We make toy and hobby aircraft on our own assembly line, and our beginners ask for one that goes into a school bag.
Please design a foldable camera quadcopter, supplied with its battery; the remote control is a separate job.

1. Volume is 50,000 a year. Made cost, with battery but without remote and packing, should be about 20 euros.
2. Open, with the propellers turning, it may take up 360 mm across, 350 mm along and 105 mm in height.
3. Folded by hand, with propellers on and nothing loose, it must fit 175 x 175 x 105 mm.
4. Ready to fly it must weigh under 250 g, to stay in the lightest drone class.
5. The battery is 7.4 V nominal. We expect 22 W in the hover and 0.18 h of flight, about 11 minutes.
6. Full thrust must be at least 1.4 times the weight.
7. Open arms must stay open in flight, yet fold with no more than 5 N at the rotor.
8. It sends live video to a phone. The camera is aimed by hand, from level to at least 40 degrees down.
9. It holds height and position hands-off over a patterned floor, and answers the remote at 50 m in the open.
10. If a propeller is blocked, the motors must be off within 0.5 s.
11. The battery changes without tools, fits only the right way round and charges from a micro USB lead.
12. Owners replace propellers with a small screwdriver, and must be able to see which spare goes where.
13. Use is indoors or outdoors in dry, calm weather.

---

**What four rotors have to lift**

I set a mass budget of 165 g. Adding up the pieces gives nearer 189 g, so I size the lift for the heavier figure: 189 g / 4 = 47 g, or 0.46 N, per rotor in the hover.

The flight time pushes me toward large, slow propellers. With a 135 mm disc (0.0143 m²) the ideal hover power is 0.46 N x √(0.46 / (2 x 1.2 x 0.0143)) = 1.7 W per rotor. A 65 mm propeller straight on a small motor needs twice that, because ideal power goes with one over diameter, and the flight time would halve.

The 135 mm propeller needs about 5.3 mN m at 5,800 rpm in the hover. A brushed coreless motor of 8.5 x 20 mm gives about 1.4 mN m per ampere (7.4 V at 50,000 rpm). Direct drive would take 3.8 A and heat the winding with 3.8² x 0.96 = 14 W. So I gear it: 11 teeth into 60, or 5.45 to 1. The motor then runs at 31,600 rpm in the hover and 40,900 rpm at the rotor's 7,500 rpm. The 9 mN m peak becomes 1.65 mN m at the motor before gear losses, about 1.3 A with them. Back-EMF of 6.05 V plus 1.2 V in the winding makes 7.3 V, so full speed uses all of a nominal pack. A tired pack falls short: 1.4 times the weight needs about 6.7 V, and 6 V gives only about 1.1 times. Either the aircraft must land at 6.7 V under load, or the gear ratio must come down.

Brushless motors would last longer, but each needs a three-phase controller. The 20 euro aim speaks against them; a brushed motor needs one transistor and a diode.

Two 650 mAh cells in series hold 4.8 Wh. At 22 W that is 0.22 h, and using 82% of the charge gives 0.18 h.

**Four pods in a 175 mm square**

The front arms fold back and the rear arms fold forward, all 57 mm from pivot to rotor. With both pivot pairs at one width the folded pods would clash: their axes lie only 17.4 mm apart lengthwise and a pod is 25.5 mm across. Stacking the pairs at two heights fails too, since a pod with its propeller is 55 mm tall and the height limit leaves 10 mm over the present layout.

So I spread the pivots sideways: 91 mm apart in front, 124 mm behind. The front pods lie 2.3 mm off the body and the rear pods outside them. The tightest place is between each front pod and the body's rear stub behind it, 0.5 mm. Folded length is 17.4 + 135 = 152 mm with the blades turned lengthwise. The limit would admit a propeller of 157 mm; I keep 135 mm for slack in the bag.

**An arm that stays open**

Each arm ends in a ring on an 8 mm post of the lower shell, under a collar of the top shell. One screw from below ties post and collar. The ends of a window in the lower shell are the hard stops, after 128 degrees in front and 143 degrees behind.

A separate acetal leaf drops into a V notch at each end of the travel. The notch lies one degree beyond the stop, so the leaf presses the arm home. It is 1.6 mm thick, 12.5 mm long and bends 0.85 mm, which strains it 1.5 x 1.6 x 0.85 / 12.5² = 1.3%. I estimate 56 to 216 N mm to leave a notch, depending on friction and direction. That is 1 to 3.8 N at the rotor, against a rotor reaction of only 9 N mm.

Lift of 0.74 N bends the arm's neck, an open channel 11 x 7.8 mm with 1.1 mm walls, to about 0.74 x 47 / 31 = 1.1 MPa. Crashes, not flight, will break arms. The ring's 0.2 mm play on diameter over 8.3 mm of height lets the rotor move about 1.4 mm up or down from level. I accept that for a pivot without bearings.

**One carrier for motor and shaft**

The gears need a true centre distance of 10.7 mm, so one nylon moulding holds both the motor and two bronze bushes, 20.7 mm apart between centres. The rotor shaft is stainless steel, 1.96 mm in 2 mm bores. Lift goes from the propeller through its cross screw to the shaft's head, the gear's hub and the lower bush. Two flats drive the propeller, and that one screw releases it. One pip under a blade and under its stub marks clockwise, two mark anticlockwise.

Since use is dry, nothing is sealed. Downwash enters slots over the motor, passes the can and leaves under the cup.

**Body, battery and camera**

The body is two ABS shells, white over black. The battery slides in from the tail under a tray that carries the flight board. An off-centre plug and the shape of the pack admit it one way only, and a moulded latch catches 0.8 mm behind the deck's edge. The cells sit behind the middle of the rotors to balance the camera under the nose.

The lens head turns on two trunnions with O-rings for friction, from level to 45 degrees down. A barometer under black foam gives height, and an optical flow sensor in the camera's floor gives position. The WiFi aerial stays in the camera housing, away from the remote control's aerial in the body. Two U-shaped polypropylene skids keep the camera's housing 31 mm off the ground.

Four thin wires run through each arm, two for the motor and two for a lamp. They pass round the pivot in a roofed groove and bow inside the stub as the arm folds. All four arm sockets have one pin-out. The price is that both rear bundles need a half twist, which the assembler must be shown.

A stalled winding would draw 7.4 / 0.96 = 7.7 A. The processor reads a shunt for each motor and holds it to 1.8 A, or 3.1 W of heat. Current alone can't show every blocked motor: below 1.8 / 7.7 = 23% duty, or more on a nearly empty pack, it never reaches the limit, and a propeller caught at idle would be missed. So the processor must also open each motor's switch for 0.5 ms in every 50 ms, 1% of the drive, and read the voltage that the motor generates. That isn't in the model yet, which only stops the motors when one sits at the limit below 40% duty for 0.3 s; the flight board needs a sensing line from each motor. A blocked motor generates no voltage. The slowest idle must be set at 20% duty, which is 1.2 V on a nearly empty pack of 6 V. The diode takes about 0.3 V of that and the winding 0.2 V, so a turning motor still shows 0.7 V. If one motor stays under 0.3 V for 0.3 s, all four must stop, at most 0.3 + 0.05 = 0.35 s after the propeller is caught. No aircraft should be released until that has been tried with a blocked propeller, at idle and at full throttle, on a nearly empty pack.

**Tooling and assembly**

At 50,000 a year the housings, arms, gears and propellers are injection moulded, and the shaft is cold headed. Moulding asks for draft and walls of about 1 to 1.2 mm. I place an arm's notches evenly about its axis, so one front and one rear mould serve both sides; cover, carrier and dome are common to all four arms.

Each arm is built complete, with its drive and propeller. Leaves, headlights, tray and board go into the open lower shell, then the camera goes on below. The arms are set on their posts and every lead is plugged into the flight board from above. The top shell closes it with eight screws from below; the skids click in and the battery slides home. Taking out those screws opens the body for repair; the battery's case is welded and stays shut.

**Check against the brief**

- Volume: the processes suit it, but capacity isn't shown; mould cavities and line time must be worked out. Cost: not costed; brushed motors and shared arm parts serve it, but parts, tooling and the driving of 46 screws must be priced before release.
- Open size: met, 323 x 312 x 95 mm over the propeller circles, within 360 x 350 x 105 mm.
- Folded size: met, 156 x 152 x 95 mm, within 175 x 175 x 105 mm. The owner must turn the blades lengthwise and fold the front arms first.
- Mass: met, at an estimated 189 g against 250 g, though over my own 165 g budget.
- 7.4 V: met. 22 W and 0.18 h: to be tested.
- Thrust: to be tested. I expect 75 g per rotor, 300 / 189 = 1.6 times the weight on a nominal pack, but under 1.4 below 6.7 V.
- Arms: to be tested; estimated at 3.8 N at most.
- Camera tilt: met, 45 degrees for the 40 asked. Live video: to be tested.
- Height and position hold, and 50 m reach: to be tested.
- Blocked propeller: missed at idle as drawn. With the voltage reading added, all four motors should stop within 0.35 s, at idle too; to be tested.
- Battery change, keying and micro USB: met.
- Propeller change and marking: met, with one screw and the pips.
- Dry use: met; the open vents rule out rain.

design.py (build123d, millimetres) builds the pieces and their assembly, and ends with product, the parts list, where each made piece names the folder of its shop programs. Its other words: bodies: what moves as one, the first standing still; joins: how the copies of a body hold; joints: a tree, each at 0 in the pose drawn; after: joints that move first; holds_by: the pair that keeps a setting, or hand, or load; stops: copies that meet at the end of a range; couples: gears, screws, belts and cables; cables: drawn only; order: each copy with the way it comes from, and how far; show: about six seconds of the product at work; comes_out: pulls right out; bends: pressed aside as the other moves; limbs: a latch, tab or flap that bends as part of its piece; yearly: how many are made in a year; spec: the ratings, loads, sizes and flows of such a product; drives: what moves each axis; balances: it walks, flies, swims or balances. Part 1 of 2:

FILE: design.py
"""Foldable camera quadcopter: four folding arms, geared brushed rotors, a WiFi camera and a slide-in battery."""
import functools
import math
from collections import namedtuple

from build123d import *


# Body. Heights count from the seam between the shells; the nose points to -y.
SEAM = 64  # over the floor
WALL, TOP_WALL = 1.0, 1.2
COVE, ROOT = WALL / 2, 0.3  # radii of the inside corners between walls, and at the roots of ribs and bosses
HALF_W = 28.5
NOSE_Y = -66.5
BODY_PLAN = [(18.5, NOSE_Y), (HALF_W, -54), (HALF_W, 47), (26.3, 50.3), (22.8, 50.3), (15, 42.5)]
DECK = 12
DECK_HALF = 21.5
CREASE = 4.3  # foot of the sloping flank
FLANK = ((HALF_W - 0.3, 0, CREASE), (HALF_W - 0.3, 10, CREASE), (DECK_HALF, 0, DECK))
BROW = ((-1, -65.9, 8.7), (1, -65.9, 8.7), (0, -62.4, DECK))  # the nose's bevel
CHEEK = ((20.5, -50.5, DECK), (27.5, -53.5, 4.5), (18, -65.5, 8.7))  # facet over each nose corner
TOP_DRAFT = 4
LOW_DRAFT, STUB_DRAFT = 3, 5.5
BELLY = -18
BELLY_HALF = 22
BILGE = -12  # where the side turns in to the belly
CHIN = ((-1, -66, -8), (1, -66, -8), (0, -58, BELLY))
BILGE_SLOPE = ((HALF_W - 0.6, 0, BILGE), (HALF_W - 0.6, 10, BILGE), (BELLY_HALF, 0, BELLY))
JOWL = ((18.2, -66.1, -8), (27.9, -53.8, BILGE), (BELLY_HALF, -50, BELLY))  # facet under each nose corner
SKIRT = [(-22, 0), (-20, -2), (6, -2), (10, 0)]  # y, z: the top shell dips below the seam
RECESS_Y = (-23.3, -12, -0.7)
RECESS_LEN, RECESS_X, RECESS_Z = 7.4, 23.6, 6.8
VENT_D, VENT_PITCH, VENT_Y, VENT_COUNT = 1.8, 4.5, 6, (4, 6)
BODY_SCREWS = [(20, -50), (23.5, 42.5)]

# Stubs and pivots. Along a stub, +X points outward and the arm folds toward +Y.
Corner = namedtuple("Corner", "x y stub open fold hand")
FRONT = Corner(x=45.5, y=-45.5, stub=-36, open=-36, fold=128, hand=1)
REAR = Corner(x=62, y=51, stub=32, open=56, fold=143, hand=-1)
UNLATCHED = 20
STUB_HALF, STUB_TOP, STUB_BOTTOM, STUB_BEVEL = 10.5, 4.5, -11.5, 63
STUB_ROOT = {FRONT: 36, REAR: 50}  # how far each runs in from its pivot
GUSSET_Y, STUB_BLEND = -54.5, 7  # the leading edge of the front stubs, and the radius at the root of the rear ones
BOSS_R, BOSS_TOP, BOSS_FLAT_R, BOSS_SHOULDER = 11, 8.5, 8.6, 6.3
BOSS_LOW_R, BOSS_BOTTOM = 9.4, -14
ARC_R, ARC_W, ARC_SPAN = 6.6, 1.1, 62
FORK_TOP, FORK_BOTTOM = 2, -7.4
POST_D, POST_BORE, COLLAR_D = 8, 5.4, 10.2
NOTCH_DEPTH, NOTCH_FLANK, NOTCH_LEAD = 0.6, 40, 1  # each notch lies a degree beyond its stop, so the nose presses the arm home
NOSE_R, NOSE_BITE, NOSE_CONE = 1.25, 0.85, 1.8  # the free nose stands so far inside the ring
TONGUE_T, TONGUE_H, TONGUE_LEN, TONGUE_FOOT, TONGUE_Z = 1.6, 9, 12.5, 5.5, -5
TONGUE_TOP = TONGUE_Z + TONGUE_H / 2
LEAF_X, HEEL_Y = NOSE_BITE - NOSE_R + 0.15 + TONGUE_T / 2, -TONGUE_LEN - TONGUE_FOOT  # from the nose
CLIP_X, CLIP_GAP, CLIP_TOP, SIDE_CLIP = LEAF_X + 5.3, 1.3, 2.6, (23.7, -10)  # forks that pinch an arm's four wires
PIP_D, PIP_PITCH, STUB_PIP_X, BLADE_PIP_X = 1.6, 3, -14, 12  # one pip under propeller A and its stub, two under B

# Arm and pod. X runs from the pivot to the rotor.
ARM_LEN = 57
ARM_TOP, ARM_SPLIT, ARM_BOTTOM = 1.8, 0.8, -7
ARM_HALF, NECK_HALF, NECK_LEN, FLARE_END = 7.2, 5.5, 10, 14
ARM_EDGE = [(0, NECK_HALF), (NECK_LEN, NECK_HALF), (FLARE_END, ARM_HALF)]
RING_R, RING_WALL, RING_PLAY, RING_HUB_D = 8, 1.6, 0.1, POST_D + 2.4
WIRE_EXIT = (108, 143)  # degrees from the arm, between which the wires rise out of the ring
ARM_WALL = 1.1
ARM_SCREWS, ARM_SCREW_Z = (19, 34), -4.5
KEEL_Y, KEEL_DEPTH = (ARM_HALF - ARM_WALL - 1.2, ARM_HALF - ARM_WALL - 0.15), 4.5  # the cover's ribs
GRIP_X, GRIP_Z, WIRE_D = 12.6, -2, 0.7  # where arm and cover pinch the wires
CUP_R, CUP_FOOT_R, CUP_BOTTOM = 12.75, 10.6, -9.5
LOBE_LEN, LOBE_HALF = 19.5, 6.9
TOWER_R, TOWER_TOP = 6.8, 18
HOOD = [(-19.7, 0), (-15, 6.4), (0, 6.4)]  # from the rotor axis
HOOD_CAP = [(-18, 0), (-14, 5.7), (0, 5.7)]
HOOD_STEP, HOOD_TOP = 11.5, 17.3
RIDGE_X, RIDGE_HALF, RIDGE_TOP = (-17.1, -9), 1.9, 18.6  # room for the bend of the motor's leads
HOOD_VENT, HOOD_VENT_Y = (6, 1.5), 3.4  # the downwash enters over the brushes
DECK_HOLES = [(9.6, 25, 1.8), (9, 75, 1.4), (9, -75, 1.4)]  # radius, angle, diameter
LUG_AT, LUG_W = (-5, 7.6), 4.2
DOME_R, DOME_TIP, DOME_TAB = 10, -24.3, 14.5
DOME_SCREW_Y, DOME_BORE_R = 5.2, 8.2
DUCT_Y, DUCT = 2.2, 1.1  # a groove for each lamp wire under the cup's floor
OUTLET_X, OUTLET_HALF = (-16.9, -13), 3.2  # lets the lamp wires up and the motor's air out
LAMP_D, LAMP_T, LAMP_Z, LAMP_PADS, LAMP_KEY_D = 13.5, 0.8, -13.4, (-3.6, 2.4), 1.6

# Rotor drive
MODULE, PINION_TEETH, GEAR_TEETH, SHIFT, BACKLASH = 0.3, 11, 60, 0.3, 0.03
CENTRES = MODULE * (PINION_TEETH + GEAR_TEETH) / 2 + 0.05  # opened for moulded gears
MOTOR_D, MOTOR_L, MOTOR_SHAFT, MOTOR_E, MOTOR_FACE = 8.5, 20, 1.0, 5, -4.5  # 8520 coreless motor
PINION_W, PINION_Z, PINION_BORE = 2.5, -8.1, MOTOR_SHAFT - 0.01  # 0.6 under the motor's nose, which clears the gate's vestige
PINION_GATE_R, PINION_GATE_D = 1.05, 0.7  # on an end face, between bore and tooth roots
GEAR_W, GEAR_Z, GEAR_RIM, GEAR_HUB_D, GEAR_HUB = 2, -7.9, 7.4, 4.4, (-9.2, -5.7)
BUSH_BORE, BUSH_D, BUSH_L, BUSH_PROUD = 2, 4, 3, 0.2  # sintered bush 2 x 4 x 3, bore H7
SHAFT_D, SHAFT_SEAT_D, SHAFT_HEAD, SHAFT_TOP = BUSH_BORE - 0.04, 2.2, (3.2, 0.8), 28  # the running clearance comes off the shaft
FLATS, FLATS_Z = 1.5, 22  # across and foot of the two flats that drive the propeller
THRUST_Z = GEAR_HUB[0] - SHAFT_HEAD[1] - 0.2  # the cup's floor backs the shaft while a propeller is pushed on
TUBE_D, TUBE_Z, SLEEVE_TOP = 6.2, (-5.4, 17.9), 8

# Propeller
HUB_D, HUB_FOOT, CAP_D, CAP_BAND = 6, 18.6, 7.4, (24.6, 27.2)
BLADE_Z, CAMBER, TRAILING_EDGE = 26, 0.04, 0.3
AEROFOIL = [(0, 0, 0), (0, 0, 0.7), (0.2, 1.1, 0.55), (0.65, 1.6, 0.34), (0.94, 0.5, 0.42), (1, 0, 0)]  # poles of each face, in shares of chord, camber and thickness
CROSS_Z, CROSS_SEAT, CROSS_HOLE, HUB_GRIP = 24.6, 2.6, 1.25, 0.01
BLADE = [  # radius, leading edge, trailing edge, pitch, thickness
    (2, 2, -2, 24, 1.8), (5, 2.5, -2.8, 26, 1.7), (10, 4, -6, 26, 1.5), (15, 5.3, -9.6, 24, 1.3), (20, 6, -10.6, 23, 1.2),
    (27, 6.3, -9.6, 21, 1.2), (35, 6.2, -8.2, 19, 1.1), (44, 5.7, -6.7, 17, 1.1), (53, 4.7, -5.2, 15, 1.1), (60, 3.8, -4, 14, 1),
    (64, 3, -3.2, 13, 1), (66.5, 2, -2.1, 13, 1), (67.5, 1, -1, 13, 0.9)]

# Lamps, button and flight board
HEADLIGHT_X, HEADLIGHT_Y = 10, -59.2
BUTTON_Y, BUTTON_D, BUTTON_FLANGE, BUTTON_TRAVEL = 30, 9.6, 11.4, 0.25
BUTTON_Z = DECK - TOP_WALL - 0.4  # its flange stays clear of the deck, so no tolerance can hold the switch down
SWITCH_W, SWITCH_H, SWITCH_BODY_H, SWITCH_KEY_D = 6, 5, 3.5, 3.5  # tactile switch 6 x 6 x 5
BOARD_HALF, BOARD_Y, BOARD_Z, BOARD_T = 19.7, (-22, 34.5), 2.9, 0.8
BOARD_SCREWS = [(17.2, -16.5), (17.2, 19.3)]
ARM_SOCKET_Y = {FRONT: 10.3, REAR: 28.3}  # JST PH, 4 poles
NOSE_SOCKET_X = {"flow": -8.5, "lamps": 0.5, "camera": 8.5}  # JST SH
BAROMETER_AT, FOAM, FOAM_WINDOW = (9.5, -7), (8, 3), 4.2
AERIAL_AT = (-17.5, -9.5)
TRAY_Z, TRAY_T, TRAY_WINDOW, TRAY_RAMP = -0.3, 1.1, 14.5, 2.5  # the windows clear the tails of the arm sockets

# Battery
PACK_HALF, PACK_FRONT, PACK_WALL, BASE_WALL = 14.1, -8, 1.1, 1.0
PACK_TAIL, PACK_LEAD = 61, (3, 2, 1.5)  # the nose's lead-in: its length, and its depth at the sides and roof, and underneath
PACK_PLAN = [(PACK_HALF - PACK_LEAD[1], PACK_FRONT), (PACK_HALF, PACK_FRONT + PACK_LEAD[0]), (PACK_HALF, 42.7), (21.8, 50.4), (21.8, 54), (15, PACK_TAIL)]
PACK_BOTTOM, PACK_SPLIT, PACK_ROOF, PACK_TOP, PACK_STEP = -16.85, -8.5, -0.55, 9.7, 35.6
BAY_HALF, BAY_TOP = PACK_HALF + 0.3, PACK_TOP + 0.2
LATCH_HALF, LATCH_T, LATCH_TIP, LATCH_CATCH, LATCH_BARB = 6, 1.7, 37.5, 40.2, 1.0
LATCH_ROOT, LATCH_LEG = (PACK_TAIL - 1, 5), 1.6  # y, z where the latch bends in the tail wall, and the wall's thickness there
LEG_LEAN = 3.5  # of the leg's inner face, on which the blades for the latch's slots shut
LATCH_TURN, LATCH_STOP_Y = 3.5, 53.7  # a post of the base ends its travel
DIRECTOR = (0.5, 0.35)  # width and height of the weld's energy director
GRIP_Y = (51, 53, 55)
CELL, CELL_Y = (25, 48, 6.5), 29
POLE_X, POLE_PITCH, PIN_D, USB_X, USB_PORT = -5.5, 5, 1.5, 6.5, (7.8, 2.9)
GUARD_Y, PLUG_Y, TAG_Y = -2.1, -10, -12.6
TAGS, TAG_D, TAG_HOLE = [(POLE_X + side * POLE_PITCH / 2, TAG_Y) for side in (-1, 1)], 1, 1.25  # the plug's tails in the flight board

# Camera. Its heights count from the plane where its housing parts.
CAM_Z, CAM_H, CAM_WALL = -25.7, 7.7, 1.0
CAM_PLAN = [(9.8, -56), (13.5, -50.5), (13.5, -9)]
CAM_SCREWS, CAM_MOUNT = [(9.6, -41), (9.6, -12.8)], (8.5, -26)
TILT_Y, TILT_RANGE = -48, 45
HEAD_HALF, HEAD_R, HEAD_LEN, HEAD_SEAT = 6.5, 6.3, 8, 1.4
TRUNNION_D, TRUNNION_END, ORING_X, ORING_CORD = 3, 9.7, 8.3, 1
BEZEL = [(0, -8.4), (5.8, -4.8), (5.8, 6)]
LENS_D = 7  # M7 lens barrel
WIFI, WIFI_Z = (22, 20, 0.8), 2.7
FLOW_HALF, FLOW_Y, FLOW_Z = 7, (-8, 6), (4, 4.8)  # the flow module's board, from its lens
SH_DEPTH, SH_HEIGHT, WIFI_SOCKET_X, FLOW_SOCKET_X = 4.25, 2.9, 2.8, -4  # JST SH sockets on the modules
LEAD_SLOT, LEAD_SLOT_Y = (12, 3.6), -38.5

# Skids
SKID_Y, SKID_SPAN, SKID_W, SKID_FOOT = -1.5, 65, 6.5, (44.8, 48)
PEG_X, PEG_T, PEG_GRIP = 18.4, 3.6, 7  # each strut ends in a solid tenon of its own width
PRONG_T, PRONG_GAP, PRONG_BARB = 1.6, 1, 0.55  # the catch beside it
PEG_Y = ((SKID_SPAN - SKID_W) / 2 - PRONG_GAP - PRONG_T, (SKID_SPAN + SKID_W) / 2)  # catch and tenon, from the middle of the skid

CRUSH = 0.09  # how far a crush rib stands into its seat
PILOT = 0.8  # thread-forming screws: hole over diameter


def polar(radius, angle):
    return radius * math.cos(math.radians(angle)), radius * math.sin(math.radians(angle))


def turned(points, angle):
    c, s = polar(1, angle)
    return [(x * c - y * s, x * s + y * c) for x, y in points]


def across_x(points):
    """The points and their images at -x."""
    return [*points, *[(-x, y) for x, y in reversed(points) if x]]


def across_y(points):
    """The points and their images at -y."""
    return [*points, *[(x, -y) for x, y in reversed(points) if y]]


def outline(points, inset=0, radius=0):
    """A flat face through the corners, drawn in by inset, its corners rounded."""
    corners = [Vector(*p) for p in points]
    if sum(a.cross(b).Z for a, b in zip(corners, corners[1:] + corners[:1])) < 0:
        corners.reverse()
    inward = [Vector(0, 0, 1).cross(b - a).normalized() for a, b in zip(corners, corners[1:] + corners[:1])]
    corners = [p + (m + n) * (inset / (1 + m.dot(n))) for p, m, n in zip(corners, inward[-1:] + inward[:-1], inward)]
    with BuildSketch() as sketch:
        Polygon(*corners, align=None)
        if radius:
            fillet(sketch.vertices(), radius)
    return sketch.face()


def panel(x0, x1, y0, y1, radius=0):
    return outline([(x0, y0), (x1, y0), (x1, y1), (x0, y1)], radius=radius)


def prism(face, z0, z1, taper=0):
    """The face at z0, drawn up or down to z1 and narrowing by the taper."""
    start = Plane((0, 0, z0), z_dir=(0, 0, z1 - z0))
    with BuildPart() as solid:
        extrude(Pos(0, 0, z0) * face, abs(z1 - z0), dir=start.z_dir)
        if taper:
            draft(solid.faces().sort_by(Axis.Z)[1:-1], start, taper)
    return solid.part


def post(x, y, z0, z1, d, taper=0):
    """A round post or hole of diameter d at z0, narrowing toward z1 by the taper."""
    height, end = abs(z1 - z0), Plane((x, y, z0), z_dir=(0, 0, z1 - z0))
    if taper:
        return Solid.make_cone(d / 2, d / 2 - height * math.tan(math.radians(taper)), height, end)
    return Solid.make_cylinder(d / 2, height, end)


def pilot_hole(x, y, z0, z1, screw):
    """The cored hole in which a screw forms its thread, entered at z0."""
    return post(x, y, z0, z1, PILOT * screw + 0.05, 0.55)


def rod(start, end, d):
    way = Vector(end) - Vector(start)
    return Solid.make_cylinder(d / 2, way.length, Plane(start, z_dir=way))


def along_x(points, x0, x1, radius=0):
    """A section in y, z drawn from x0 to x1."""
    return Solid.extrude(Plane.YZ.offset(x0) * outline(points, radius=radius), (x1 - x0, 0, 0))


def along_y(points, y0, y1):
    """A section in x, z drawn from y0 to y1."""
    return Solid.extrude(Plane.XZ.offset(-y0) * outline(points), (0, y1 - y0, 0))


def spun(points):
    """A profile in radius, z turned about Z; a third number rounds that corner."""
    with BuildSketch() as profile:
        add(outline([p[:2] for p in points]))
        for r, z, radius in (p for p in points if any(p[2:])):
            fillet(vertices().sort_by_distance((r, z))[0], radius)
    return Solid.revolve(Plane.XZ * profile.face(), 360, Axis.Z)


def coved(room, radius, z):
    """A room with its level corners at the height z rounded."""
    return room.fillet(radius, room.edges().filter_by(Plane.XY).filter_by_position(Axis.Z, z - 0.01, z + 0.01)) if radius else room


def level(z, facing):
    """A floor (facing 1) or a ceiling (-1)."""
    return Plane((0, 0, z), z_dir=(0, 0, facing))


def rooted(rib, *walls):
    """A rib or boss with a fillet round its root on each of these planes, which face it."""
    roots = []
    for wall in walls:
        slab = Solid.make_box(400, 400, 100, wall.shift_origin(wall.from_local_coords((-200, -200, 0))).offset(-100))
        joined = Part(slab.fuse(rib).solids())
        roots += joined.fillet(ROOT, new_edges(slab, rib, combined=joined)).cut(slab).solids()
    return rib.fuse(*roots)


def both(*solids):
    """The solids and their images on the other side of the aircraft."""
    return [s for solid in solids for s in (solid, solid.mirror(Plane.YZ))]


def on_stub(corner, *solids):
    """Solids drawn along a stub, set at that corner on both sides."""
    handed = [s if corner.hand > 0 else s.mirror(Plane.XZ) for s in solids]
    return both(*[Pos(corner.x, corner.y) * Rot(0, 0, corner.stub) * s for s in handed])


def facets(*triples):
    """Planes through three points each, facing away from the body's middle, on both sides."""
    planes = []
    for triple in triples:
        for side in (1, -1) if sum(p[0] for p in triple) else (1,):
            a, b, c = (Vector(side * x, y, z) for x, y, z in triple)
            normal = (b - a).cross(c - a)
            planes.append(Plane(a, z_dir=normal * math.copysign(1, normal.dot(a))))
    return planes


def lining(facet):
    """The inner face of a shell's facet on the +x side."""
    return -facets(facet)[0].offset(-WALL)


def hull(end, taper, slopes, inset, cove):
    """The body's plan drawn from the seam to the deck or the belly and bevelled; a cove rounds its level corners."""
    with BuildPart() as body:
        add(prism(outline(across_x(BODY_PLAN), inset), 0, end, taper))
        for facet in facets(*slopes):
            split(bisect_by=facet.offset(-inset), keep=Keep.BOTTOM)
        if cove:
            fillet([e for e in body.edges().filter_by(Plane.XY) if abs(e.center().Z) > cove], cove)
    return body.part


def stub_plan(corner, inset):
    """A front stub leaves the nose by a gusset; a rear stub's leading edge blends into the body's side."""
    root = -STUB_ROOT[corner]
    if corner is FRONT:
        gusset = turned([(DECK_HALF - corner.x, GUSSET_Y - corner.y), (0, GUSSET_Y - corner.y)], -corner.stub)
        return outline([(0, STUB_HALF), (root, STUB_HALF), *gusset, (6, 0)], inset)
    side = HALF_W - 0.3 - corner.x
    meet = side * math.tan(math.radians(corner.stub)) - STUB_HALF / math.cos(math.radians(corner.stub))
    blend = [(x, -y) for x, y in turned([(side, meet), (side, meet - 10), (side - 14, meet - 10)], -corner.stub)]
    with BuildSketch() as plan:
        add(outline([(0, STUB_HALF), *blend, (root, -STUB_HALF), (0, -STUB_HALF)], inset))
        fillet(vertices().sort_by_distance(blend[0])[0], STUB_BLEND + inset)
    return plan.face()


def open_angle(corner):
    """The open arm's angle from its stub, counted the way it folds."""
    return corner.hand * (corner.open - corner.stub)


def fork_window(corner, play=0.02):
    """What the arm sweeps between its two stops."""
    edge, first = [*ARM_EDGE, (24, ARM_HALF)], open_angle(corner)
    return outline([*turned([(x, -y) for x, y in edge], first), *[polar(25, first + corner.fold * k / 4) for k in range(5)],
                    *turned(edge[::-1], first + corner.fold)], inset=-play)


def detent_place(corner):
    """The nose of the detent on its stub: opposite the middle of the arm's swing, with +X away from the pivot."""
    return Rot(0, 0, 180 + open_angle(corner) + corner.fold / 2) * Pos(RING_R - NOSE_BITE + NOSE_R, 0)


def pip_places(x, clockwise):
    return [x + math.copysign(PIP_PITCH, x) * k for k in range(1 if clockwise else 2)]


def headlight_bores():
    return both(rod((HEADLIGHT_X, NOSE_Y - 1, 0), (HEADLIGHT_X, HEADLIGHT_Y - 1, 0), 5.1))


@functools.cache
def top_form(inset=0, cove=0):
    """The top shell's outer body; with an inset, the room inside it, and with a cove, its corners rounded."""
    knee = FORK_TOP + 0.9 - inset * 0.65
    with BuildPart() as form:
        add(hull(DECK - inset, TOP_DRAFT, (FLANK, CHEEK, BROW), inset, cove))
        boss = spun([(0, 0), (BOSS_R - inset, 0), (BOSS_R - 0.15 - inset, BOSS_SHOULDER - inset * 0.4, cove), (BOSS_FLAT_R - inset * 0.4, BOSS_TOP - inset, cove), (0, BOSS_TOP - inset)])
        for corner in (FRONT, REAR):
            plan = stub_plan(corner, inset)
            add(on_stub(corner, coved(prism(plan, 0, knee) + prism(plan, knee, STUB_TOP - inset * 1.1, STUB_BEVEL), cove, knee) + boss))
    return form.part


def top_notches():
    """The openings in the top shell's rim: battery bay, forks and headlights."""
    forks = [s for corner in (FRONT, REAR) for s in on_stub(corner, prism(fork_window(corner, 0.45), -1, FORK_TOP, 3))]  # clear of the arm's cover: only the lower shell stops the arm
    return [prism(panel(-BAY_HALF - 0.2, BAY_HALF + 0.2, 38, 44), 0, BAY_TOP, 1), *forks, *headlight_bores()]


def flank_recesses():
    return both(*[prism(panel(RECESS_X - 0.4, HALF_W, y - RECESS_LEN / 2 - 0.3, y + RECESS_LEN / 2 + 0.3), DECK, RECESS_Z, 4) for y in RECESS_Y])


def boss_arcs():
    """The broken ring of slots in a boss."""
    with BuildPart() as arcs:
        with BuildSketch(Plane.XY.offset(BOSS_TOP - 2)):
            for k in range(4):
                SlotArc(Edge.make_circle(ARC_R, start_angle=90 * k - ARC_SPAN / 2, end_angle=90 * k + ARC_SPAN / 2), ARC_W)
        extrude(amount=3)
    return arcs.part


def make_top_shell():
    deck, crown = level(DECK - TOP_WALL, -1), BOSS_TOP - TOP_WALL
    with BuildPart() as inner:  # bosses, ribs and the backs of the recesses
        add(both(*[rooted(post(x, y, DECK, 0, 4.4, 0.5), deck) for x, y in BODY_SCREWS]))
        add(both(*[prism(panel(RECESS_X - TOP_WALL - 0.4, HALF_W, y - RECESS_LEN / 2 - TOP_WALL - 0.3, y + RECESS_LEN / 2 + TOP_WALL + 0.3), DECK, RECESS_Z - TOP_WALL, 3) for y in RECESS_Y]))
        add(both(rooted(prism(panel(HEADLIGHT_X - 4.5, HEADLIGHT_X + 4.5, HEADLIGHT_Y - 2.45, HEADLIGHT_Y - 1), DECK, 0, 0.6), deck)))
        add(post(0, BUTTON_Y - BUTTON_FLANGE / 2 - 0.1, DECK, DECK - 2.6, 1.3))  # keys the button
        add(top_form(TOP_WALL / 2), mode=Mode.INTERSECT)
    collar = rooted(post(0, 0, BOSS_TOP - 0.5, FORK_TOP, COLLAR_D, 0.7), level(crown, -1))
    groove = spun([(2.08, FORK_TOP), (2.14, crown, COVE), (POST_D / 2 - 0.26, crown, COVE), (POST_D / 2 - 0.2, FORK_TOP)])  # between the collar and the screw's boss
    with BuildPart() as shell:
        add(top_form())
        fillet(shell.edges().filter_by(Axis.Y).filter_by_position(Axis.Z, STUB_TOP - 0.01, STUB_TOP + 0.01), TOP_WALL / 2)  # where the stubs leave the flanks
        add(top_form(TOP_WALL, COVE), mode=Mode.SUBTRACT)
        add(inner.part)
        add(both(along_x(SKIRT, HALF_W - TOP_WALL, HALF_W)))
        add(top_notches(), mode=Mode.SUBTRACT)
        add(flank_recesses(), mode=Mode.SUBTRACT)
        for corner in (FRONT, REAR):
            keeper = rooted(post(LEAF_X, HEEL_Y, STUB_TOP - 0.5, TONGUE_TOP + 0.2, 1.8, 0.6), level(STUB_TOP - 1.1 * TOP_WALL, -1))  # over the tongue's heel
            add(on_stub(corner, collar, detent_place(corner) * keeper))
            add(on_stub(corner, groove, pilot_hole(0, 0, FORK_TOP, crown, 2), boss_arcs()), mode=Mode.SUBTRACT)
        add(both(*[pilot_hole(x, y, 0, 7, 2) for x, y in BODY_SCREWS]), mode=Mode.SUBTRACT)
        with Locations((0, BUTTON_Y, DECK)):
            Hole(BUTTON_D / 2 + 0.25, 2)
    return shell.part


@functools.cache
def lower_form(inset=0, cove=0):
    """The lower shell's outer body; with an inset, the room inside it, and with a cove, its corners rounded."""
    with BuildPart() as form:
        add(hull(BELLY + inset, LOW_DRAFT, (BILGE_SLOPE, JOWL, CHIN), inset, cove))
        boss = spun([(0, 0), (BOSS_R - inset, 0), (BOSS_LOW_R + 0.25 - inset, BOSS_BOTTOM + 0.8 + inset * 0.6, cove),
                     (BOSS_LOW_R - 0.6 - inset * 0.6, BOSS_BOTTOM + inset, cove), (0, BOSS_BOTTOM + inset)])
        for corner in (FRONT, REAR):
            add(on_stub(corner, coved(prism(stub_plan(corner, inset), 0, STUB_BOTTOM + inset, STUB_DRAFT), cove, STUB_BOTTOM + inset) + boss))
    return form.part


def lower_notches():
    """The openings in the lower shell's rim: forks, battery bay, headlights and the top shell's skirt."""
    forks = [s for corner in (FRONT, REAR) for s in on_stub(corner, prism(fork_window(corner), ARM_SPLIT, FORK_BOTTOM, 1))]
    bay = prism(panel(-BAY_HALF - 0.2, BAY_HALF + 0.2, 38, 44), 0, BELLY + WALL, 0.7)
    return [*forks, bay, *headlight_bores(), *both(along_x(SKIRT, HALF_W - 2, HALF_W + 1))]


def lower_wells():
    """The screw wells that open downward."""
    pivots = [s for corner in (FRONT, REAR) for s in on_stub(corner, spun(
        [(0, BOSS_BOTTOM), (POST_D / 2, BOSS_BOTTOM), (POST_D / 2 - 0.1, ARM_BOTTOM - 1.6, COVE), (POST_BORE / 2 + 0.2, ARM_BOTTOM - 1.2), (POST_BORE / 2, FORK_TOP - 1.2, COVE), (0, FORK_TOP - 1.2)]))]
    cores = [post(x, y, BELLY, TRAY_Z - 6.7, 2.1, 0.6) for x, y in BOARD_SCREWS]  # hollow the board's posts
    return [*pivots, *both(*cores, *[coved(post(x, y, BELLY, -1.2, 4.8, 0.6), ROOT, -1.2) for x, y in BODY_SCREWS])]


def peg_spans():
    return [sorted(SKID_Y + end * y for y in PEG_Y) for end in (-1, 1)]


def skid_sockets():
    return both(*[prism(panel(PEG_X - PEG_T / 2 - 0.1, PEG_X + PEG_T / 2 + 0.1, y0 - 0.1, y1 + 0.1), BELLY, BELLY + PEG_GRIP, 0.6) for y0, y1 in peg_spans()])


def tongue_holder():
    """The block round the tongue's foot, its buttress, and the cross rib that carries the wire clip."""
    with BuildSketch() as plan:
        with Locations((LEAF_X, HEEL_Y)):
            Circle(NOSE_R + 1.35)
        add([panel(LEAF_X - 2.15, LEAF_X + 2.15, HEEL_Y, -TONGUE_LEN), panel(LEAF_X, LEAF_X + 6, -TONGUE_LEN - 1.4, -TONGUE_LEN), panel(LEAF_X - 5.5, CLIP_X + 2.5, HEEL_Y - 0.7, HEEL_Y + 0.7)])
        fillet(plan.vertices(), ROOT)
    return prism(plan.face(), BELLY, TONGUE_TOP, 0.6)


def tongue_slot():
    """A keyhole, tight on the foot from half its depth, with a flared mouth."""
    half, foot = TONGUE_T / 2, TONGUE_TOP - TONGUE_H
    slot, mouth = (panel(LEAF_X - w, LEAF_X + w, HEEL_Y, 1 - TONGUE_LEN) for w in (half, half + 0.25))
    return post(LEAF_X, HEEL_Y, TONGUE_TOP, foot, 2 * NOSE_R + 0.01, 0.55).fuse(prism(slot, TONGUE_TOP, foot, 0.55), prism(mouth, TONGUE_TOP, TONGUE_TOP - 0.6, 30))


def wire_clip(x, y):
    """Two prongs on a rib; four wires are pressed in between them, two by two."""
    gap = CLIP_GAP / 2
    prong = [(gap, TONGUE_TOP), (gap + 1.6, TONGUE_TOP), (gap + 1.5, CLIP_TOP), (gap + 0.5, CLIP_TOP), (gap + 0.03, CLIP_TOP - 0.9)]
    return [along_y([(x + side * u, z) for u, z in prong], y - 0.5, y + 0.5) for side in (-1, 1)]


def make_lower_shell():
    floor = BELLY + WALL
    belly, bilge = level(floor, 1), lining(BILGE_SLOPE)
    with BuildPart() as inner:
        add(both(*[rooted(post(x, y, BELLY, 0, 6.8, 0.6), belly) for x, y in BODY_SCREWS]))
        add(both(*[rooted(post(x, y, BELLY, TRAY_Z, 4.1, 0.6), belly) for x, y in BOARD_SCREWS]))
        add(both(rooted(post(*CAM_MOUNT, BELLY, BELLY + 6.8, 3.9, 0.7), belly)))
        add(both(rooted(prism(panel(BAY_HALF, BAY_HALF + 1.1, PACK_FRONT, 41.5), BELLY, floor + 4, 0.7), belly)))  # battery rails
        for y0, y1 in peg_spans():
            add(both(rooted(prism(panel(BAY_HALF + 0.4, PEG_X + PEG_T / 2 + 1.6, y0 - 1.4, y1 + 1.4), BELLY - 6, BELLY + PEG_GRIP, 1), belly, bilge)))
        add(both(rooted(prism(panel(SIDE_CLIP[0] - 2.5, HALF_W, SIDE_CLIP[1] - 0.7, SIDE_CLIP[1] + 0.7), BELLY, TONGUE_TOP, 0.6), bilge)))
        for x in (POLE_X - 7, POLE_X + 7):  # hold the plug and stop the battery
            add(rooted(prism(panel(x - 1.8, x + 1.8, PLUG_Y - 2, PLUG_Y + 2), BELLY, -5, 0.6), belly))
        for y in (HEADLIGHT_Y - 2.3, HEADLIGHT_Y - 0.05):  # in front of and behind each headlight's flange
            add(both(rooted(prism(panel(HEADLIGHT_X - 4, HEADLIGHT_X + 4, y, y + 1.3), BELLY, 0, 0.6), lining(CHIN))))
        for corner in (FRONT, REAR):
            holder = on_stub(corner, detent_place(corner) * tongue_holder())[0]
            add(both(holder, rooted(holder, level(STUB_BOTTOM + WALL, 1)).split(Plane.YZ.offset(HALF_W - 1.5))))  # its fillet ends with the stub's floor
        add(lower_form(WALL / 2), mode=Mode.INTERSECT)
    pivot = rooted(spun([(0, BOSS_BOTTOM + 0.5), (COLLAR_D / 2 + 0.1, BOSS_BOTTOM + 0.5), (COLLAR_D / 2, ARM_BOTTOM - 0.1), (POST_D / 2, ARM_BOTTOM - 0.1, ROOT),
                         (POST_D / 2 - 0.09, FORK_TOP - 0.4), (POST_D / 2 - 0.4, FORK_TOP), (0, FORK_TOP)]), level(BOSS_BOTTOM + WALL, 1))
    with BuildPart() as shell:
        add(lower_form())
        add(lower_form(WALL, COVE), mode=Mode.SUBTRACT)
        add(inner.part)
        add(lower_notches(), mode=Mode.SUBTRACT)
        add(both(*[post(x, y, 0, 1, 6.4) - post(x, y, 0, 1, 4.4) for x, y in BODY_SCREWS]))  # centre the top shell's bosses
        for corner in (FRONT, REAR):
            add(on_stub(corner, pivot, *[detent_place(corner) * prong for prong in wire_clip(CLIP_X, HEEL_Y)]))
            add(on_stub(corner, post(0, 0, 0, FORK_TOP, 2.2), detent_place(corner) * tongue_slot()), mode=Mode.SUBTRACT)
        add(both(*wire_clip(*SIDE_CLIP)))
        for station in STATIONS:
            stub = BODY.inverse() * pivot_place(station, station.corner.stub)
            add([stub * post(x, 0, STUB_BOTTOM + 0.2, STUB_BOTTOM - 0.4, PIP_D, 10) for x in pip_places(STUB_PIP_X, station.clockwise)])
        add(lower_wells(), mode=Mode.SUBTRACT)
        add(both(*[post(x, y, 0, -2, 2.2) for x, y in BODY_SCREWS]), mode=Mode.SUBTRACT)
        add(both(*[pilot_hole(x, y, TRAY_Z, TRAY_Z - 5.5, 1.7) for x, y in BOARD_SCREWS]), mode=Mode.SUBTRACT)
        add(both(pilot_hole(*CAM_MOUNT, BELLY, BELLY + 5.7, 1.7)), mode=Mode.SUBTRACT)
        add(skid_sockets(), mode=Mode.SUBTRACT)
        add(prism(panel(POLE_X - 6.8, POLE_X + 6.8, PLUG_Y - 0.8, PLUG_Y + 0.8), -5, floor, 0.6), mode=Mode.SUBTRACT)  # takes the battery's push off the plug
        add(both(prism(panel(HEADLIGHT_X - 1.8, HEADLIGHT_X + 1.8, HEADLIGHT_Y - 0.2, HEADLIGHT_Y + 2), 0, -0.8)), mode=Mode.SUBTRACT)  # for the headlights' leads
        with BuildSketch(Plane.XY.offset(BELLY)):
            with Locations((0, VENT_Y)):
                with GridLocations(VENT_PITCH, VENT_PITCH, *VENT_COUNT):
                    Circle(VENT_D / 2)
            with Locations((0, LEAD_SLOT_Y)):
                SlotOverall(*LEAD_SLOT)
        extrude(amount=WALL, mode=Mode.SUBTRACT)
    return shell.part


def make_detent_tongue():
    """A straight leaf along the ring's tangent. The origin is the middle of its nose; the ring rides down over the nose's cone, and the heel keeps the leaf in its slot."""
    half = TONGUE_H / 2
    knob = spun([(0, 0), (NOSE_R, 0), (NOSE_R - 0.03, half - NOSE_CONE), (0.2, half), (0, half)])
    with BuildPart() as tongue:
        add(prism(panel(LEAF_X - TONGUE_T / 2, LEAF_X + TONGUE_T / 2, HEEL_Y, 0.9, radius=0.6), 0, half, 0.55))
        add([knob, Pos(LEAF_X, HEEL_Y) * knob])
        mirror(about=Plane.XY)
    return tongue.part


def make_power_button():
    """Rests on the switch's key. The origin lies on top of the flange."""
    top = DECK + 0.3 - BUTTON_Z
    with BuildPart() as button:
        Cylinder(BUTTON_D / 2, top, align=(Align.CENTER, Align.CENTER, Align.MIN))
        fillet(button.edges().sort_by(Axis.Z)[-1], 0.3)
        add(post(0, 0, 0, -0.9, BUTTON_FLANGE))
        add(post(0, 0, 0, -0.9, BUTTON_D - 2.2) - post(0, 0, 0, -0.9, 3), mode=Mode.SUBTRACT)  # cored out
        add(post(0, 0, 0, BOARD_Z + BOARD_T + SWITCH_H - BUTTON_Z, 3))  # bears on the switch
        add(post(0, -BUTTON_FLANGE / 2 - 0.1, 0, -0.9, 1.6), mode=Mode.SUBTRACT)  # keyway
        add(prism(panel(-5, 5, BUTTON_D / 2 + 0.2, BUTTON_FLANGE), 0, -0.9), mode=Mode.SUBTRACT)  # clears the battery
        with BuildSketch(Plane.XY.offset(top)):  # sunk power sign, thin enough for the red lamp to glow through
            SlotArc(Edge.make_circle(3, start_angle=125, end_angle=415), 0.9)
            with Locations((0, 2.2)):
                SlotOverall(3.8, 0.9, rotation=90)
        extrude(amount=-0.4, mode=Mode.SUBTRACT)
    return button.part


def tray_ramp():
    """The wedge under the tray's rear bar, which leads the battery's nose down into the bay."""
    return along_x([(BOARD_Y[1] - TRAY_RAMP, 0), (BOARD_Y[1] + 0.3, 0), (BOARD_Y[1] + 0.3, TRAY_RAMP + 0.3)], -TRAY_WINDOW, TRAY_WINDOW)


def make_board_tray():
    """Roofs the battery bay and carries the flight board."""
    rear, high = BOARD_Y[1], BOARD_Z - TRAY_Z
    foot = rear - TRAY_RAMP
    with BuildPart() as tray:
        with BuildSketch():
            add(panel(-BOARD_HALF, BOARD_HALF, *BOARD_Y, radius=2.5))
            for y0, y1 in ((BOARD_Y[0] + 3, -2.8), (1, 16), (20, foot - 0.1)):
                add(panel(-TRAY_WINDOW, TRAY_WINDOW, y0, y1, radius=1), mode=Mode.SUBTRACT)
        extrude(amount=TRAY_T)
        add(both(*[post(x, y, 0, high, 4, 1) for x, y in BOARD_SCREWS]))
        add(along_x([(foot, TRAY_T), (rear, TRAY_T), (rear - 0.05, high), (rear - 1.1, high), (foot, 1.5)], -TRAY_WINDOW - 1.2, TRAY_WINDOW + 1.2))  # also backs the board under the button
        add(tray_ramp(), mode=Mode.SUBTRACT)
        with Locations(*[(x, y, BOARD_Z) for x, y in across_x(BOARD_SCREWS)]):
            Hole(0.95)
    return tray.part


def make_flight_board():
    with BuildPart() as board:
        with BuildSketch():
            add(panel(-BOARD_HALF, BOARD_HALF, *BOARD_Y, radius=1))
            with Locations(*across_x(BOARD_SCREWS)):
                Circle(1, mode=Mode.SUBTRACT)
            with Locations(*TAGS):
                Circle(TAG_HOLE / 2, mode=Mode.SUBTRACT)
        extrude(amount=BOARD_T)
    return board.part


def make_barometer_cap():
    """Black open-cell foam over the pressure sensor: it passes the air's pressure, and keeps off daylight and the rotors' draught."""
    with BuildPart() as cap:
        with BuildSketch():
            RectangleRounded(FOAM[0], FOAM[0], 1)
        extrude(amount=FOAM[1])
    return cap.part


def make_barometer_foam():
    """Rings the pressure sensor and carries the cap. It is adhesive on both faces, so no glue lies over the sensor's port."""
    with BuildPart() as foam:
        add(make_barometer_cap())
        Hole(FOAM_WINDOW / 2)
    return foam.part


def ring_notches(corner):
    """The open and the folded notch. They lie evenly about the arm's axis, so one arm serves left and right."""
    slope, floor, mouth = math.tan(math.radians(NOTCH_FLANK)), RING_R - NOTCH_DEPTH - 0.07, RING_R + 0.5
    apex = RING_R - NOTCH_DEPTH + NOSE_R * (1 - math.hypot(1, slope))
    notch = prism(outline(across_y([(x, (x - apex) / slope) for x in (floor, mouth)]), inset=-0.02), ARM_BOTTOM, ARM_TOP, 0.55)
    return [Rot(0, 0, 180 + side * (corner.fold / 2 + NOTCH_LEAD)) * notch for side in (1, -1)]


def fan(angle):
    """The sector of the ring that lies within an angle of the arm."""
    reach = RING_R + 3
    return outline(across_y([(0, 0), polar(reach, angle), (reach, reach)]))


@functools.cache
def arm_form(inset=0, cove=0):
    """The arm's bar and gear cup; with an inset, the channel inside them, and with a cove, its corners rounded."""
    bar, floor = inset * ARM_WALL / WALL, CUP_BOTTOM + inset
    with BuildPart() as cup:
        with BuildSketch(Plane.XZ):
            with BuildLine():
                Polyline((CUP_FOOT_R - inset * 0.6, floor), (0, floor), (0, ARM_SPLIT), (CUP_R - inset, ARM_SPLIT), (CUP_R - 0.15 - inset, -3.5))
                RadiusArc((CUP_R - 0.15 - inset, -3.5), (CUP_FOOT_R - inset * 0.6, floor), 12 - inset)
            make_face()
            if cove:
                fillet(vertices().sort_by_distance((CUP_FOOT_R, floor))[0], cove)
        revolve(axis=Axis.Z)
        lobe = prism(panel(1.6 * bar - LOBE_LEN, 0, bar - LOBE_HALF, LOBE_HALF - bar, radius=3.5 - bar), ARM_BOTTOM + 2, floor, 1)
        add([coved(lobe, cove, floor), lobe.split(Plane.YZ.offset(-CENTRES))] if cove else lobe)  # its cove ends in the dome screws' bosses
    with BuildPart() as form:
        add(coved(prism(outline(across_y([*ARM_EDGE, (ARM_LEN, ARM_HALF)]), bar), ARM_SPLIT, ARM_BOTTOM + bar, 1), cove, ARM_BOTTOM + bar))
        add(Pos(ARM_LEN, 0) * cup.part)
    return form.part


def arm_wells():
    return [post(x, 0, ARM_BOTTOM, ARM_SCREW_Z, 3.9, 1) for x in ARM_SCREWS]


def arm_ring_room():
    """The wires' groove round the hub, and the seat of the cover's horns, which roof it."""
    floor = ARM_BOTTOM + ARM_WALL
    return [coved(post(0, 0, ARM_TOP, floor, 2 * (RING_R - RING_WALL), 0.6), COVE, floor), prism(fan(WIRE_EXIT[0] + 2), ARM_TOP, ARM_SPLIT)]


def ring_bore():
    r = POST_D / 2 + RING_PLAY
    return spun([(0, ARM_BOTTOM), (r + 0.3, ARM_BOTTOM), (r, ARM_BOTTOM + 0.3), (r - 0.09, ARM_TOP), (0, ARM_TOP)])


def cup_fittings():
    """About the rotor axis: the pocket under the gear's hub, three ribs that centre the dome, and the wall that parts the pinion from the wires."""
    inside, top, clear = CUP_BOTTOM + 0.5, TUBE_Z[0] - 0.3, MODULE * (PINION_TEETH + 2 + 2 * SHIFT) + 0.8
    rib = along_y([(3, CUP_BOTTOM), (DOME_BORE_R - 0.1, CUP_BOTTOM), (DOME_BORE_R - 0.2, CUP_BOTTOM - 0.8), (3, THRUST_Z - 0.9)], -0.5, 0.5)
    with BuildPart() as shroud:
        add(post(-CENTRES, 0, inside, top, clear + 2, 1))
        add(prism(panel(-CENTRES - 0.5, 0.5 - CENTRES, -DOME_SCREW_Y, DOME_SCREW_Y), inside, top, 1))
        add([post(-CENTRES, 0, top, inside, clear + 0.1, 1), prism(panel(0.4 - CENTRES, 0, -DOME_SCREW_Y, DOME_SCREW_Y), inside, top)], mode=Mode.SUBTRACT)
    bosses = [post(-CENTRES, y, inside, top, 3.2, 1) for y in (-DOME_SCREW_Y, DOME_SCREW_Y)]
    skin = Pos(-ARM_LEN, 0) * arm_form(WALL / 4)
    pocket = rooted(post(0, 0, inside, THRUST_Z - WALL, GEAR_HUB_D + 2.8, 1), level(CUP_BOTTOM, -1))
    return [pocket, *[Rot(0, 0, a) * rib for a in (0, 110, -110)], *[rooted(wall, level(CUP_BOTTOM + WALL, 1)) & skin for wall in (shroud.part, *bosses)]]


def arm_with_notches(corner):
    pod, floor = Pos(ARM_LEN, 0), level(ARM_BOTTOM + ARM_WALL, 1)
    with BuildPart() as arm:
        add(arm_form())
        add(spun([(0, ARM_BOTTOM), (RING_R - 0.4, ARM_BOTTOM), (RING_R - 0.03, ARM_BOTTOM + 0.5), (RING_R + 0.05, ARM_TOP), (0, ARM_TOP)]))
        add([arm_form(WALL, COVE), *arm_ring_room()], mode=Mode.SUBTRACT)
        mouth = ARM_HALF - ARM_WALL + 0.2  # a chamfer leads the cover's keels in and clears their roots
        add(prism(panel(FLARE_END, ARM_LEN, -mouth, mouth), ARM_SPLIT, ARM_SPLIT - 0.4, 40), mode=Mode.SUBTRACT)
        add(rooted(post(0, 0, ARM_BOTTOM, ARM_TOP, RING_HUB_D, 0.6), floor))
        groove_end = prism(panel(POST_D / 2 + 0.6, RING_R - 1, -0.55, 0.55), ARM_BOTTOM + 0.5, ARM_TOP, 0.6)
        add([Rot(0, 0, side * (WIRE_EXIT[1] + 5)) * groove_end for side in (1, -1)])
        add([ring_bore(), *ring_notches(corner)], mode=Mode.SUBTRACT)
        add([rooted(post(x, 0, ARM_BOTTOM + 0.5, ARM_SCREW_Z + WALL, 5.8, 1), floor) for x in ARM_SCREWS])
        add(rooted(prism(panel(GRIP_X - 0.6, GRIP_X + 0.6, -ARM_HALF, ARM_HALF), ARM_BOTTOM + 0.5, GRIP_Z - 0.42 * WIRE_D, 0.6), floor) & arm_form(WALL / 4))
        add([*arm_wells(), *[post(x, 0, ARM_BOTTOM, 0, 1.9) for x in ARM_SCREWS]], mode=Mode.SUBTRACT)
        with BuildSketch(Plane.XY.offset(CUP_BOTTOM)):  # outlet, room for the motor shaft's tip and for the pinion's gate if it lies that way, and holes that pass the lamp's light
            with Locations((ARM_LEN, 0)):
                add(panel(*OUTLET_X, -OUTLET_HALF, OUTLET_HALF, radius=1))
                with Locations((-CENTRES, 0)):
                    Circle(3.5 + ROOT, mode=Mode.SUBTRACT)
                    Circle(PINION_GATE_R + PINION_GATE_D / 2 + 0.05)
                with Locations(polar(6, 55), polar(6, -55)):
                    Circle(1.6)
        extrude(amount=WALL, mode=Mode.SUBTRACT)
        add([pod * fitting for fitting in cup_fittings()])
        add(pod * coved(post(0, 0, CUP_BOTTOM + WALL, THRUST_Z, GEAR_HUB_D + 0.8, 1), COVE, THRUST_Z), mode=Mode.SUBTRACT)
        add([pod * pilot_hole(-CENTRES, y, CUP_BOTTOM, TUBE_Z[0], 1.4) for y in (-DOME_SCREW_Y, DOME_SCREW_Y)], mode=Mode.SUBTRACT)
    return arm.part


def make_arm():
    """The front arm."""
    return arm_with_notches(FRONT)


def make_rear_arm():
    """It folds further, so its two notches lie further apart."""
    return arm_with_notches(REAR)

@functools.cache
def tower_form(inset=0, cove=0):
    """The shaft tower and the stepped motor hood about the rotor axis; with an inset, their room, and with a cove, its corners rounded."""
    ridge = panel(RIDGE_X[0] + inset, RIDGE_X[1] - inset, inset - RIDGE_HALF, RIDGE_HALF - inset, radius=RIDGE_HALF - 0.1 - inset)
    with BuildPart() as form:
        add(coved(post(0, 0, ARM_SPLIT, TOWER_TOP - inset, 2 * (TOWER_R - inset), 0.8), cove if inset else 0.6, TOWER_TOP - inset))
        for plan, foot, top in ((outline(across_y(HOOD), inset, 1.5 - inset), ARM_SPLIT, HOOD_STEP), (outline(across_y(HOOD_CAP), inset, 1.5 - inset), HOOD_STEP - 2, HOOD_TOP), (ridge, HOOD_TOP - 2, RIDGE_TOP)):
            add(coved(prism(plan, foot, top - inset, 0.8), cove, top - inset))
    return Pos(ARM_LEN, 0) * form.part


def make_arm_cover():
    lug_x, lug_y, under = ARM_LEN + LUG_AT[0], LUG_AT[1], level(ARM_SPLIT, -1)
    with BuildPart() as cover:
        with BuildSketch(Plane.XY.offset(ARM_SPLIT)):
            Circle(RING_R)  # two horns roof the wires' groove
            add(fan(WIRE_EXIT[0]), mode=Mode.INTERSECT)
            add(outline(across_y([*ARM_EDGE, (ARM_LEN, ARM_HALF)])))
            with Locations((ARM_LEN, 0)):
                Circle(CUP_R)
        extrude(amount=ARM_TOP - ARM_SPLIT)
        fillet(cover.faces().sort_by(Axis.Z)[-1].edges(), 0.5)
        add(post(0, 0, ARM_SPLIT, ARM_TOP, RING_HUB_D + 0.5), mode=Mode.SUBTRACT)
        add([post(ARM_LEN + polar(r, a)[0], polar(r, a)[1], ARM_SPLIT, ARM_TOP, d) for r, a, d in DECK_HOLES], mode=Mode.SUBTRACT)
        add(tower_form())
        for y in (-lug_y, lug_y):
            add(prism(panel(lug_x - LUG_W / 2, lug_x + LUG_W / 2, y - LUG_W / 2, y + LUG_W / 2, radius=1), ARM_SPLIT, HOOD_STEP - 0.3, 1))
            add(pilot_hole(lug_x, y, ARM_SPLIT, HOOD_STEP - 1.8, 1.7), mode=Mode.SUBTRACT)
        add(tower_form(WALL, ROOT), mode=Mode.SUBTRACT)
        add(post(ARM_LEN, 0, TOWER_TOP - 2, TOWER_TOP, TUBE_D), mode=Mode.SUBTRACT)
        with BuildSketch(Plane.XY.offset(HOOD_TOP)):
            with Locations(*across_y([(ARM_LEN - CENTRES, HOOD_VENT_Y)])):
                SlotOverall(*HOOD_VENT)
        extrude(amount=-WALL, mode=Mode.SUBTRACT)
        for side in (-1, 1):  # keels carry the rotor's lift from the hood back to the screws
            near, far, end = side * KEEL_Y[0], side * KEEL_Y[1], ARM_LEN + HOOD_CAP[1][0]
            keel = prism(panel(FLARE_END + 0.6, end, near, far), ARM_SPLIT + 0.5, ARM_SPLIT - KEEL_DEPTH, 0.55)
            add([keel, rooted(keel, under).split(Plane.YZ.offset(end - 2), Keep.BOTTOM)])  # its fillet ends at the hood's room
            add(prism(panel(end - 4, end + 0.1, near - side * 0.1, side * ARM_HALF), HOOD_STEP - 0.5, ARM_SPLIT, 0.58) & tower_form(0.4))
        add(rooted(prism(panel(GRIP_X - 0.6, GRIP_X + 0.6, -4, 4), ARM_SPLIT + 0.5, GRIP_Z + 0.42 * WIRE_D, 0.6), under))
        with BuildSketch(Plane.XY.offset(ARM_SPLIT)):  # locating lip
            with Locations((ARM_LEN, 0)):
                SlotArc(Edge.make_circle(CUP_R - WALL - 0.65, start_angle=-70, end_angle=70), WALL)
        extrude(amount=-1.2)
        for x in ARM_SCREWS:
            add(rooted(post(x, 0, ARM_SPLIT + 0.5, ARM_SCREW_Z + WALL, 3.7, 1), under))
            add(pilot_hole(x, 0, ARM_SCREW_Z + WALL, ARM_SPLIT + 0.2, 1.7), mode=Mode.SUBTRACT)
    return cover.part


def make_motor_carrier():
    """Holds motor and bushes at the gears' centre distance. The origin lies on the rotor axis."""
    low, high = TUBE_Z
    with BuildPart() as carrier:
        with BuildSketch(Plane.XY.offset(ARM_SPLIT)):
            with Locations((LUG_AT[0], 0)):
                SlotCenterToCenter(2 * LUG_AT[1], 4.4, rotation=90)
        extrude(amount=-WALL)
        for end, sleeve_end, web_end in ((high, SLEEVE_TOP, SLEEVE_TOP - 1), (low, low, low + 0.5)):
            add(post(0, 0, ARM_SPLIT, end, TUBE_D + 0.1, 0.6))
            add(post(-CENTRES, 0, ARM_SPLIT, sleeve_end, MOTOR_D + 1.9, 0.6))
            add(prism(panel(-CENTRES, 0, -0.65, 0.65), ARM_SPLIT, web_end, 0.6))
        add(carrier_bores(), mode=Mode.SUBTRACT)
        add(crush_ribs(-CENTRES, MOTOR_D, MOTOR_FACE, SLEEVE_TOP - 2, 3))
        add([*crush_ribs(0, BUSH_D + 0.02, low + BUSH_L - BUSH_PROUD, low + 0.4, 3), *crush_ribs(0, BUSH_D + 0.02, high - BUSH_L + BUSH_PROUD, high - 0.4, 3)])
        with Locations((LUG_AT[0], LUG_AT[1]), (LUG_AT[0], -LUG_AT[1])):
            Hole(0.95)
    return carrier.part


def crush_ribs(x, d, floor, mouth, count):
    """Ribs that stand into a round seat and keep it tight over the mould's tolerance; they fade out toward its mouth."""
    ribs = [polar(d / 2 - CRUSH + 0.4, 360 * k / count) for k in range(count)]
    return [post(x + u, v, floor, mouth, 0.8, 0.6) for u, v in ribs]


def carrier_bores():
    """The motor's slit seat, and the bushes' seats with their lead-ins."""
    (low, high), seat, r, can = TUBE_Z, BUSH_L - BUSH_PROUD, BUSH_D / 2, MOTOR_D / 2 - 0.025
    sleeve = spun([(0, low), (2.6, low), (2.6, MOTOR_FACE), (can, MOTOR_FACE), (can, MOTOR_FACE + 4), (can + 0.09, SLEEVE_TOP - 0.3), (can + 0.25, SLEEVE_TOP), (0, SLEEVE_TOP)])
    mouth = prism(panel(-CENTRES - MOTOR_D, -CENTRES, -1.1, 1.1), SLEEVE_TOP, ARM_SPLIT, 0.6)
    slit = mouth + prism(Pos(0, 0, -ARM_SPLIT) * mouth.faces().sort_by(Axis.Z)[0], ARM_SPLIT, MOTOR_FACE, 3.5)  # under the ears its blade shuts on the core, and leans more
    tube = spun([(0, low), (r + 0.3, low), (r, low + 0.3), (r, low + seat), (r - 0.3, low + seat), (r - 0.5, high - seat), (r, high - seat), (r, high - 0.3), (r + 0.3, high), (0, high)])
    return [Pos(-CENTRES, 0) * sleeve, slit, tube]


def gear_outline(teeth, shift):
    """Involute teeth of 20 degrees, the first on +X."""
    pitch = MODULE * teeth / 2
    base, tip, root = pitch * math.cos(math.radians(20)), pitch + MODULE * (1 + shift), pitch - MODULE * (1.25 - shift)
    involute = lambda r: math.sqrt((r / base) ** 2 - 1) - math.acos(base / r)
    thick = MODULE * (math.pi / 2 + 2 * shift * math.tan(math.radians(20))) - BACKLASH
    half = lambda r: math.degrees(thick / 2 / pitch + involute(pitch) - involute(max(r, base)))
    radii = (root, (root + tip) / 2, tip)
    with BuildSketch() as wheel:
        with BuildLine():
            for k in range(teeth):
                at = 360 * k / teeth
                ThreePointArc(*[polar(r, at - half(r)) for r in radii])
                Line(polar(tip, at - half(tip)), polar(tip, at + half(tip)))
                ThreePointArc(*[polar(r, at + half(r)) for r in radii[::-1]])
                Line(polar(root, at + half(root)), polar(root, at + 360 / teeth - half(root)))
        make_face()
    return wheel.face()


def make_main_gear():
    """Spoked wheel."""
    with BuildPart() as gear:
        extrude(Plane.XY.offset(GEAR_Z) * gear_outline(GEAR_TEETH, -SHIFT), GEAR_W)
        for z in (GEAR_Z, GEAR_Z + GEAR_W - 0.5):
            add(post(0, 0, z, z + 0.5, 2 * GEAR_RIM), mode=Mode.SUBTRACT)
        with BuildSketch(Plane.XY.offset(GEAR_Z)):
            with PolarLocations(0, 6):
                add(outline([(3.2, -1), (GEAR_RIM - 1, -2.6), (GEAR_RIM - 1, 2.6), (3.2, 1)], radius=0.6))
        extrude(amount=GEAR_W, mode=Mode.SUBTRACT)
        add(post(0, 0, *GEAR_HUB, GEAR_HUB_D))
        Hole(SHAFT_SEAT_D / 2 - 0.02)
    return gear.part


def make_pinion():
    """Pressed on the motor shaft's knurl."""
    with BuildPart() as pinion:
        extrude(gear_outline(PINION_TEETH, SHIFT), PINION_W)
        Hole(PINION_BORE / 2)
    return pinion.part


SHAFT_PROFILE = [(0, GEAR_HUB[0] - SHAFT_HEAD[1]), (SHAFT_HEAD[0] / 2, GEAR_HUB[0] - SHAFT_HEAD[1]), (SHAFT_HEAD[0] / 2, GEAR_HUB[0]), (SHAFT_SEAT_D / 2, GEAR_HUB[0]),
                 (SHAFT_SEAT_D / 2, GEAR_HUB[1] - 0.6), (SHAFT_D / 2, GEAR_HUB[1] - 0.3), (SHAFT_D / 2, SHAFT_TOP - 0.3), (SHAFT_D / 2 - 0.2, SHAFT_TOP), (0, SHAFT_TOP)]


def make_rotor_shaft():
    """Headed, knurled under the gear, and flattened for the propeller."""
    with BuildPart() as shaft:
        add(spun(SHAFT_PROFILE))
        add([prism(panel(-SHAFT_D, SHAFT_D, side * FLATS / 2, side * SHAFT_D), FLATS_Z, SHAFT_TOP) for side in (-1, 1)], mode=Mode.SUBTRACT)
        add(rod((0, -2, CROSS_Z), (0, 2, CROSS_Z), CROSS_HOLE), mode=Mode.SUBTRACT)
    return shaft.part


@functools.cache
def blade():
    """One blade along +X, for a rotor that turns anticlockwise: cambered sections with a round nose and a thin trailing edge."""
    with BuildPart() as solid:
        for radius, lead, trail, pitch, thick in BLADE:
            slope, chord = math.tan(math.radians(pitch)), lead - trail
            poles = [(lead - along * chord, arch * CAMBER * chord, full * thick + along * TRAILING_EDGE / 2) for along, arch, full in AEROFOIL]
            with BuildSketch(Plane.YZ.offset(radius)):
                with BuildLine():
                    top, bottom = [Bezier(*[(y, BLADE_Z + y * slope + rise + side * half) for y, rise, half in poles]) for side in (1, -1)]
                    Line(top @ 1, bottom @ 1)
                make_face()
        loft()
    return solid.part


def cross_screw_hole():
    """The screw passes the near wall and the shaft, forms its thread in the far wall, and draws both walls onto the flats."""
    return [rod((0, -HUB_D, CROSS_Z), (0, -CROSS_SEAT, CROSS_Z), 2.6), rod((0, -CROSS_SEAT, CROSS_Z), (0, 0, CROSS_Z), CROSS_HOLE), rod((0, 0, CROSS_Z), (0, CAP_D / 2 + 0.3, CROSS_Z), 1)]


def hub_bore():
    """A push fit on the shaft. Its flats turn the cross holes into line, and its floor on the shaft's end sets their height."""
    r = (SHAFT_D - HUB_GRIP) / 2
    land = [(FLATS / 2, SHAFT_TOP), (FLATS / 2, FLATS_Z + 0.9), (SHAFT_D / 2 + 0.1, FLATS_Z + 0.1), (SHAFT_D / 2 + 0.1, SHAFT_TOP)]
    with BuildPart() as bore:
        add(spun([(0, HUB_FOOT), (r + 0.4, HUB_FOOT), (r, HUB_FOOT + 0.4), (r, SHAFT_TOP), (0, SHAFT_TOP)]))
        add([along_x([(side * y, z) for y, z in land], -SHAFT_D, SHAFT_D) for side in (-1, 1)], mode=Mode.SUBTRACT)
    return bore.part


def propeller(clockwise):
    one = blade().mirror(Plane.XZ) if clockwise else blade()
    with BuildPart() as prop:
        with BuildSketch(Plane.XZ):
            with BuildLine():
                Polyline((0, CAP_BAND[1] + CAP_D / 2), (0, HUB_FOOT), (HUB_D / 2 - 0.1, HUB_FOOT), (HUB_D / 2, CAP_BAND[0] - 1.3), (CAP_D / 2, CAP_BAND[0]), (CAP_D / 2, CAP_BAND[1]))
                CenterArc((0, CAP_BAND[1]), CAP_D / 2, 0, 90)
            make_face()
        revolve(axis=Axis.Z)
        add([one, one.rotate(Axis.Z, 180)])
        add([post(side * x, 0, BLADE_Z + 0.4, BLADE_Z - 1.1, PIP_D, 5) for x in pip_places(BLADE_PIP_X, clockwise) for side in (1, -1)])
        add([hub_bore(), *cross_screw_hole()], mode=Mode.SUBTRACT)
    return prop.part


def make_propeller_a():
    return propeller(clockwise=True)


def make_propeller_b():
    return propeller(clockwise=False)


def dome_form(inset=0):
    """The bell of the light dome; with an inset, its room."""
    with BuildPart() as form:
        with BuildSketch(Plane.XZ):
            with BuildLine():
                waist = (6 - inset, -19.2 + inset * 0.4)
                Polyline((0, DOME_TIP + inset * 1.15), (0, CUP_BOTTOM), (DOME_R - inset * 1.7, CUP_BOTTOM), (DOME_R - 0.1 - inset * 1.7, CUP_BOTTOM - WALL))
                RadiusArc(waist, (DOME_R - 0.1 - inset * 1.7, CUP_BOTTOM - WALL), 24)
                Spline(waist, (3.3 - inset * 0.75, -22.3 + inset * 0.75), (0, DOME_TIP + inset * 1.15))
            make_face()
        revolve(axis=Axis.Z)
    return form.part


def lamp_seat():
    """The ledge for the lamp board."""
    return post(0, 0, CUP_BOTTOM, LAMP_Z, LAMP_D + 0.3, 1)


def lamp_ducts():
    return [prism(panel(-DOME_TAB, -6, y - DUCT / 2, y + DUCT / 2), CUP_BOTTOM, CUP_BOTTOM - DUCT) for y in (-DUCT_Y, DUCT_Y)]
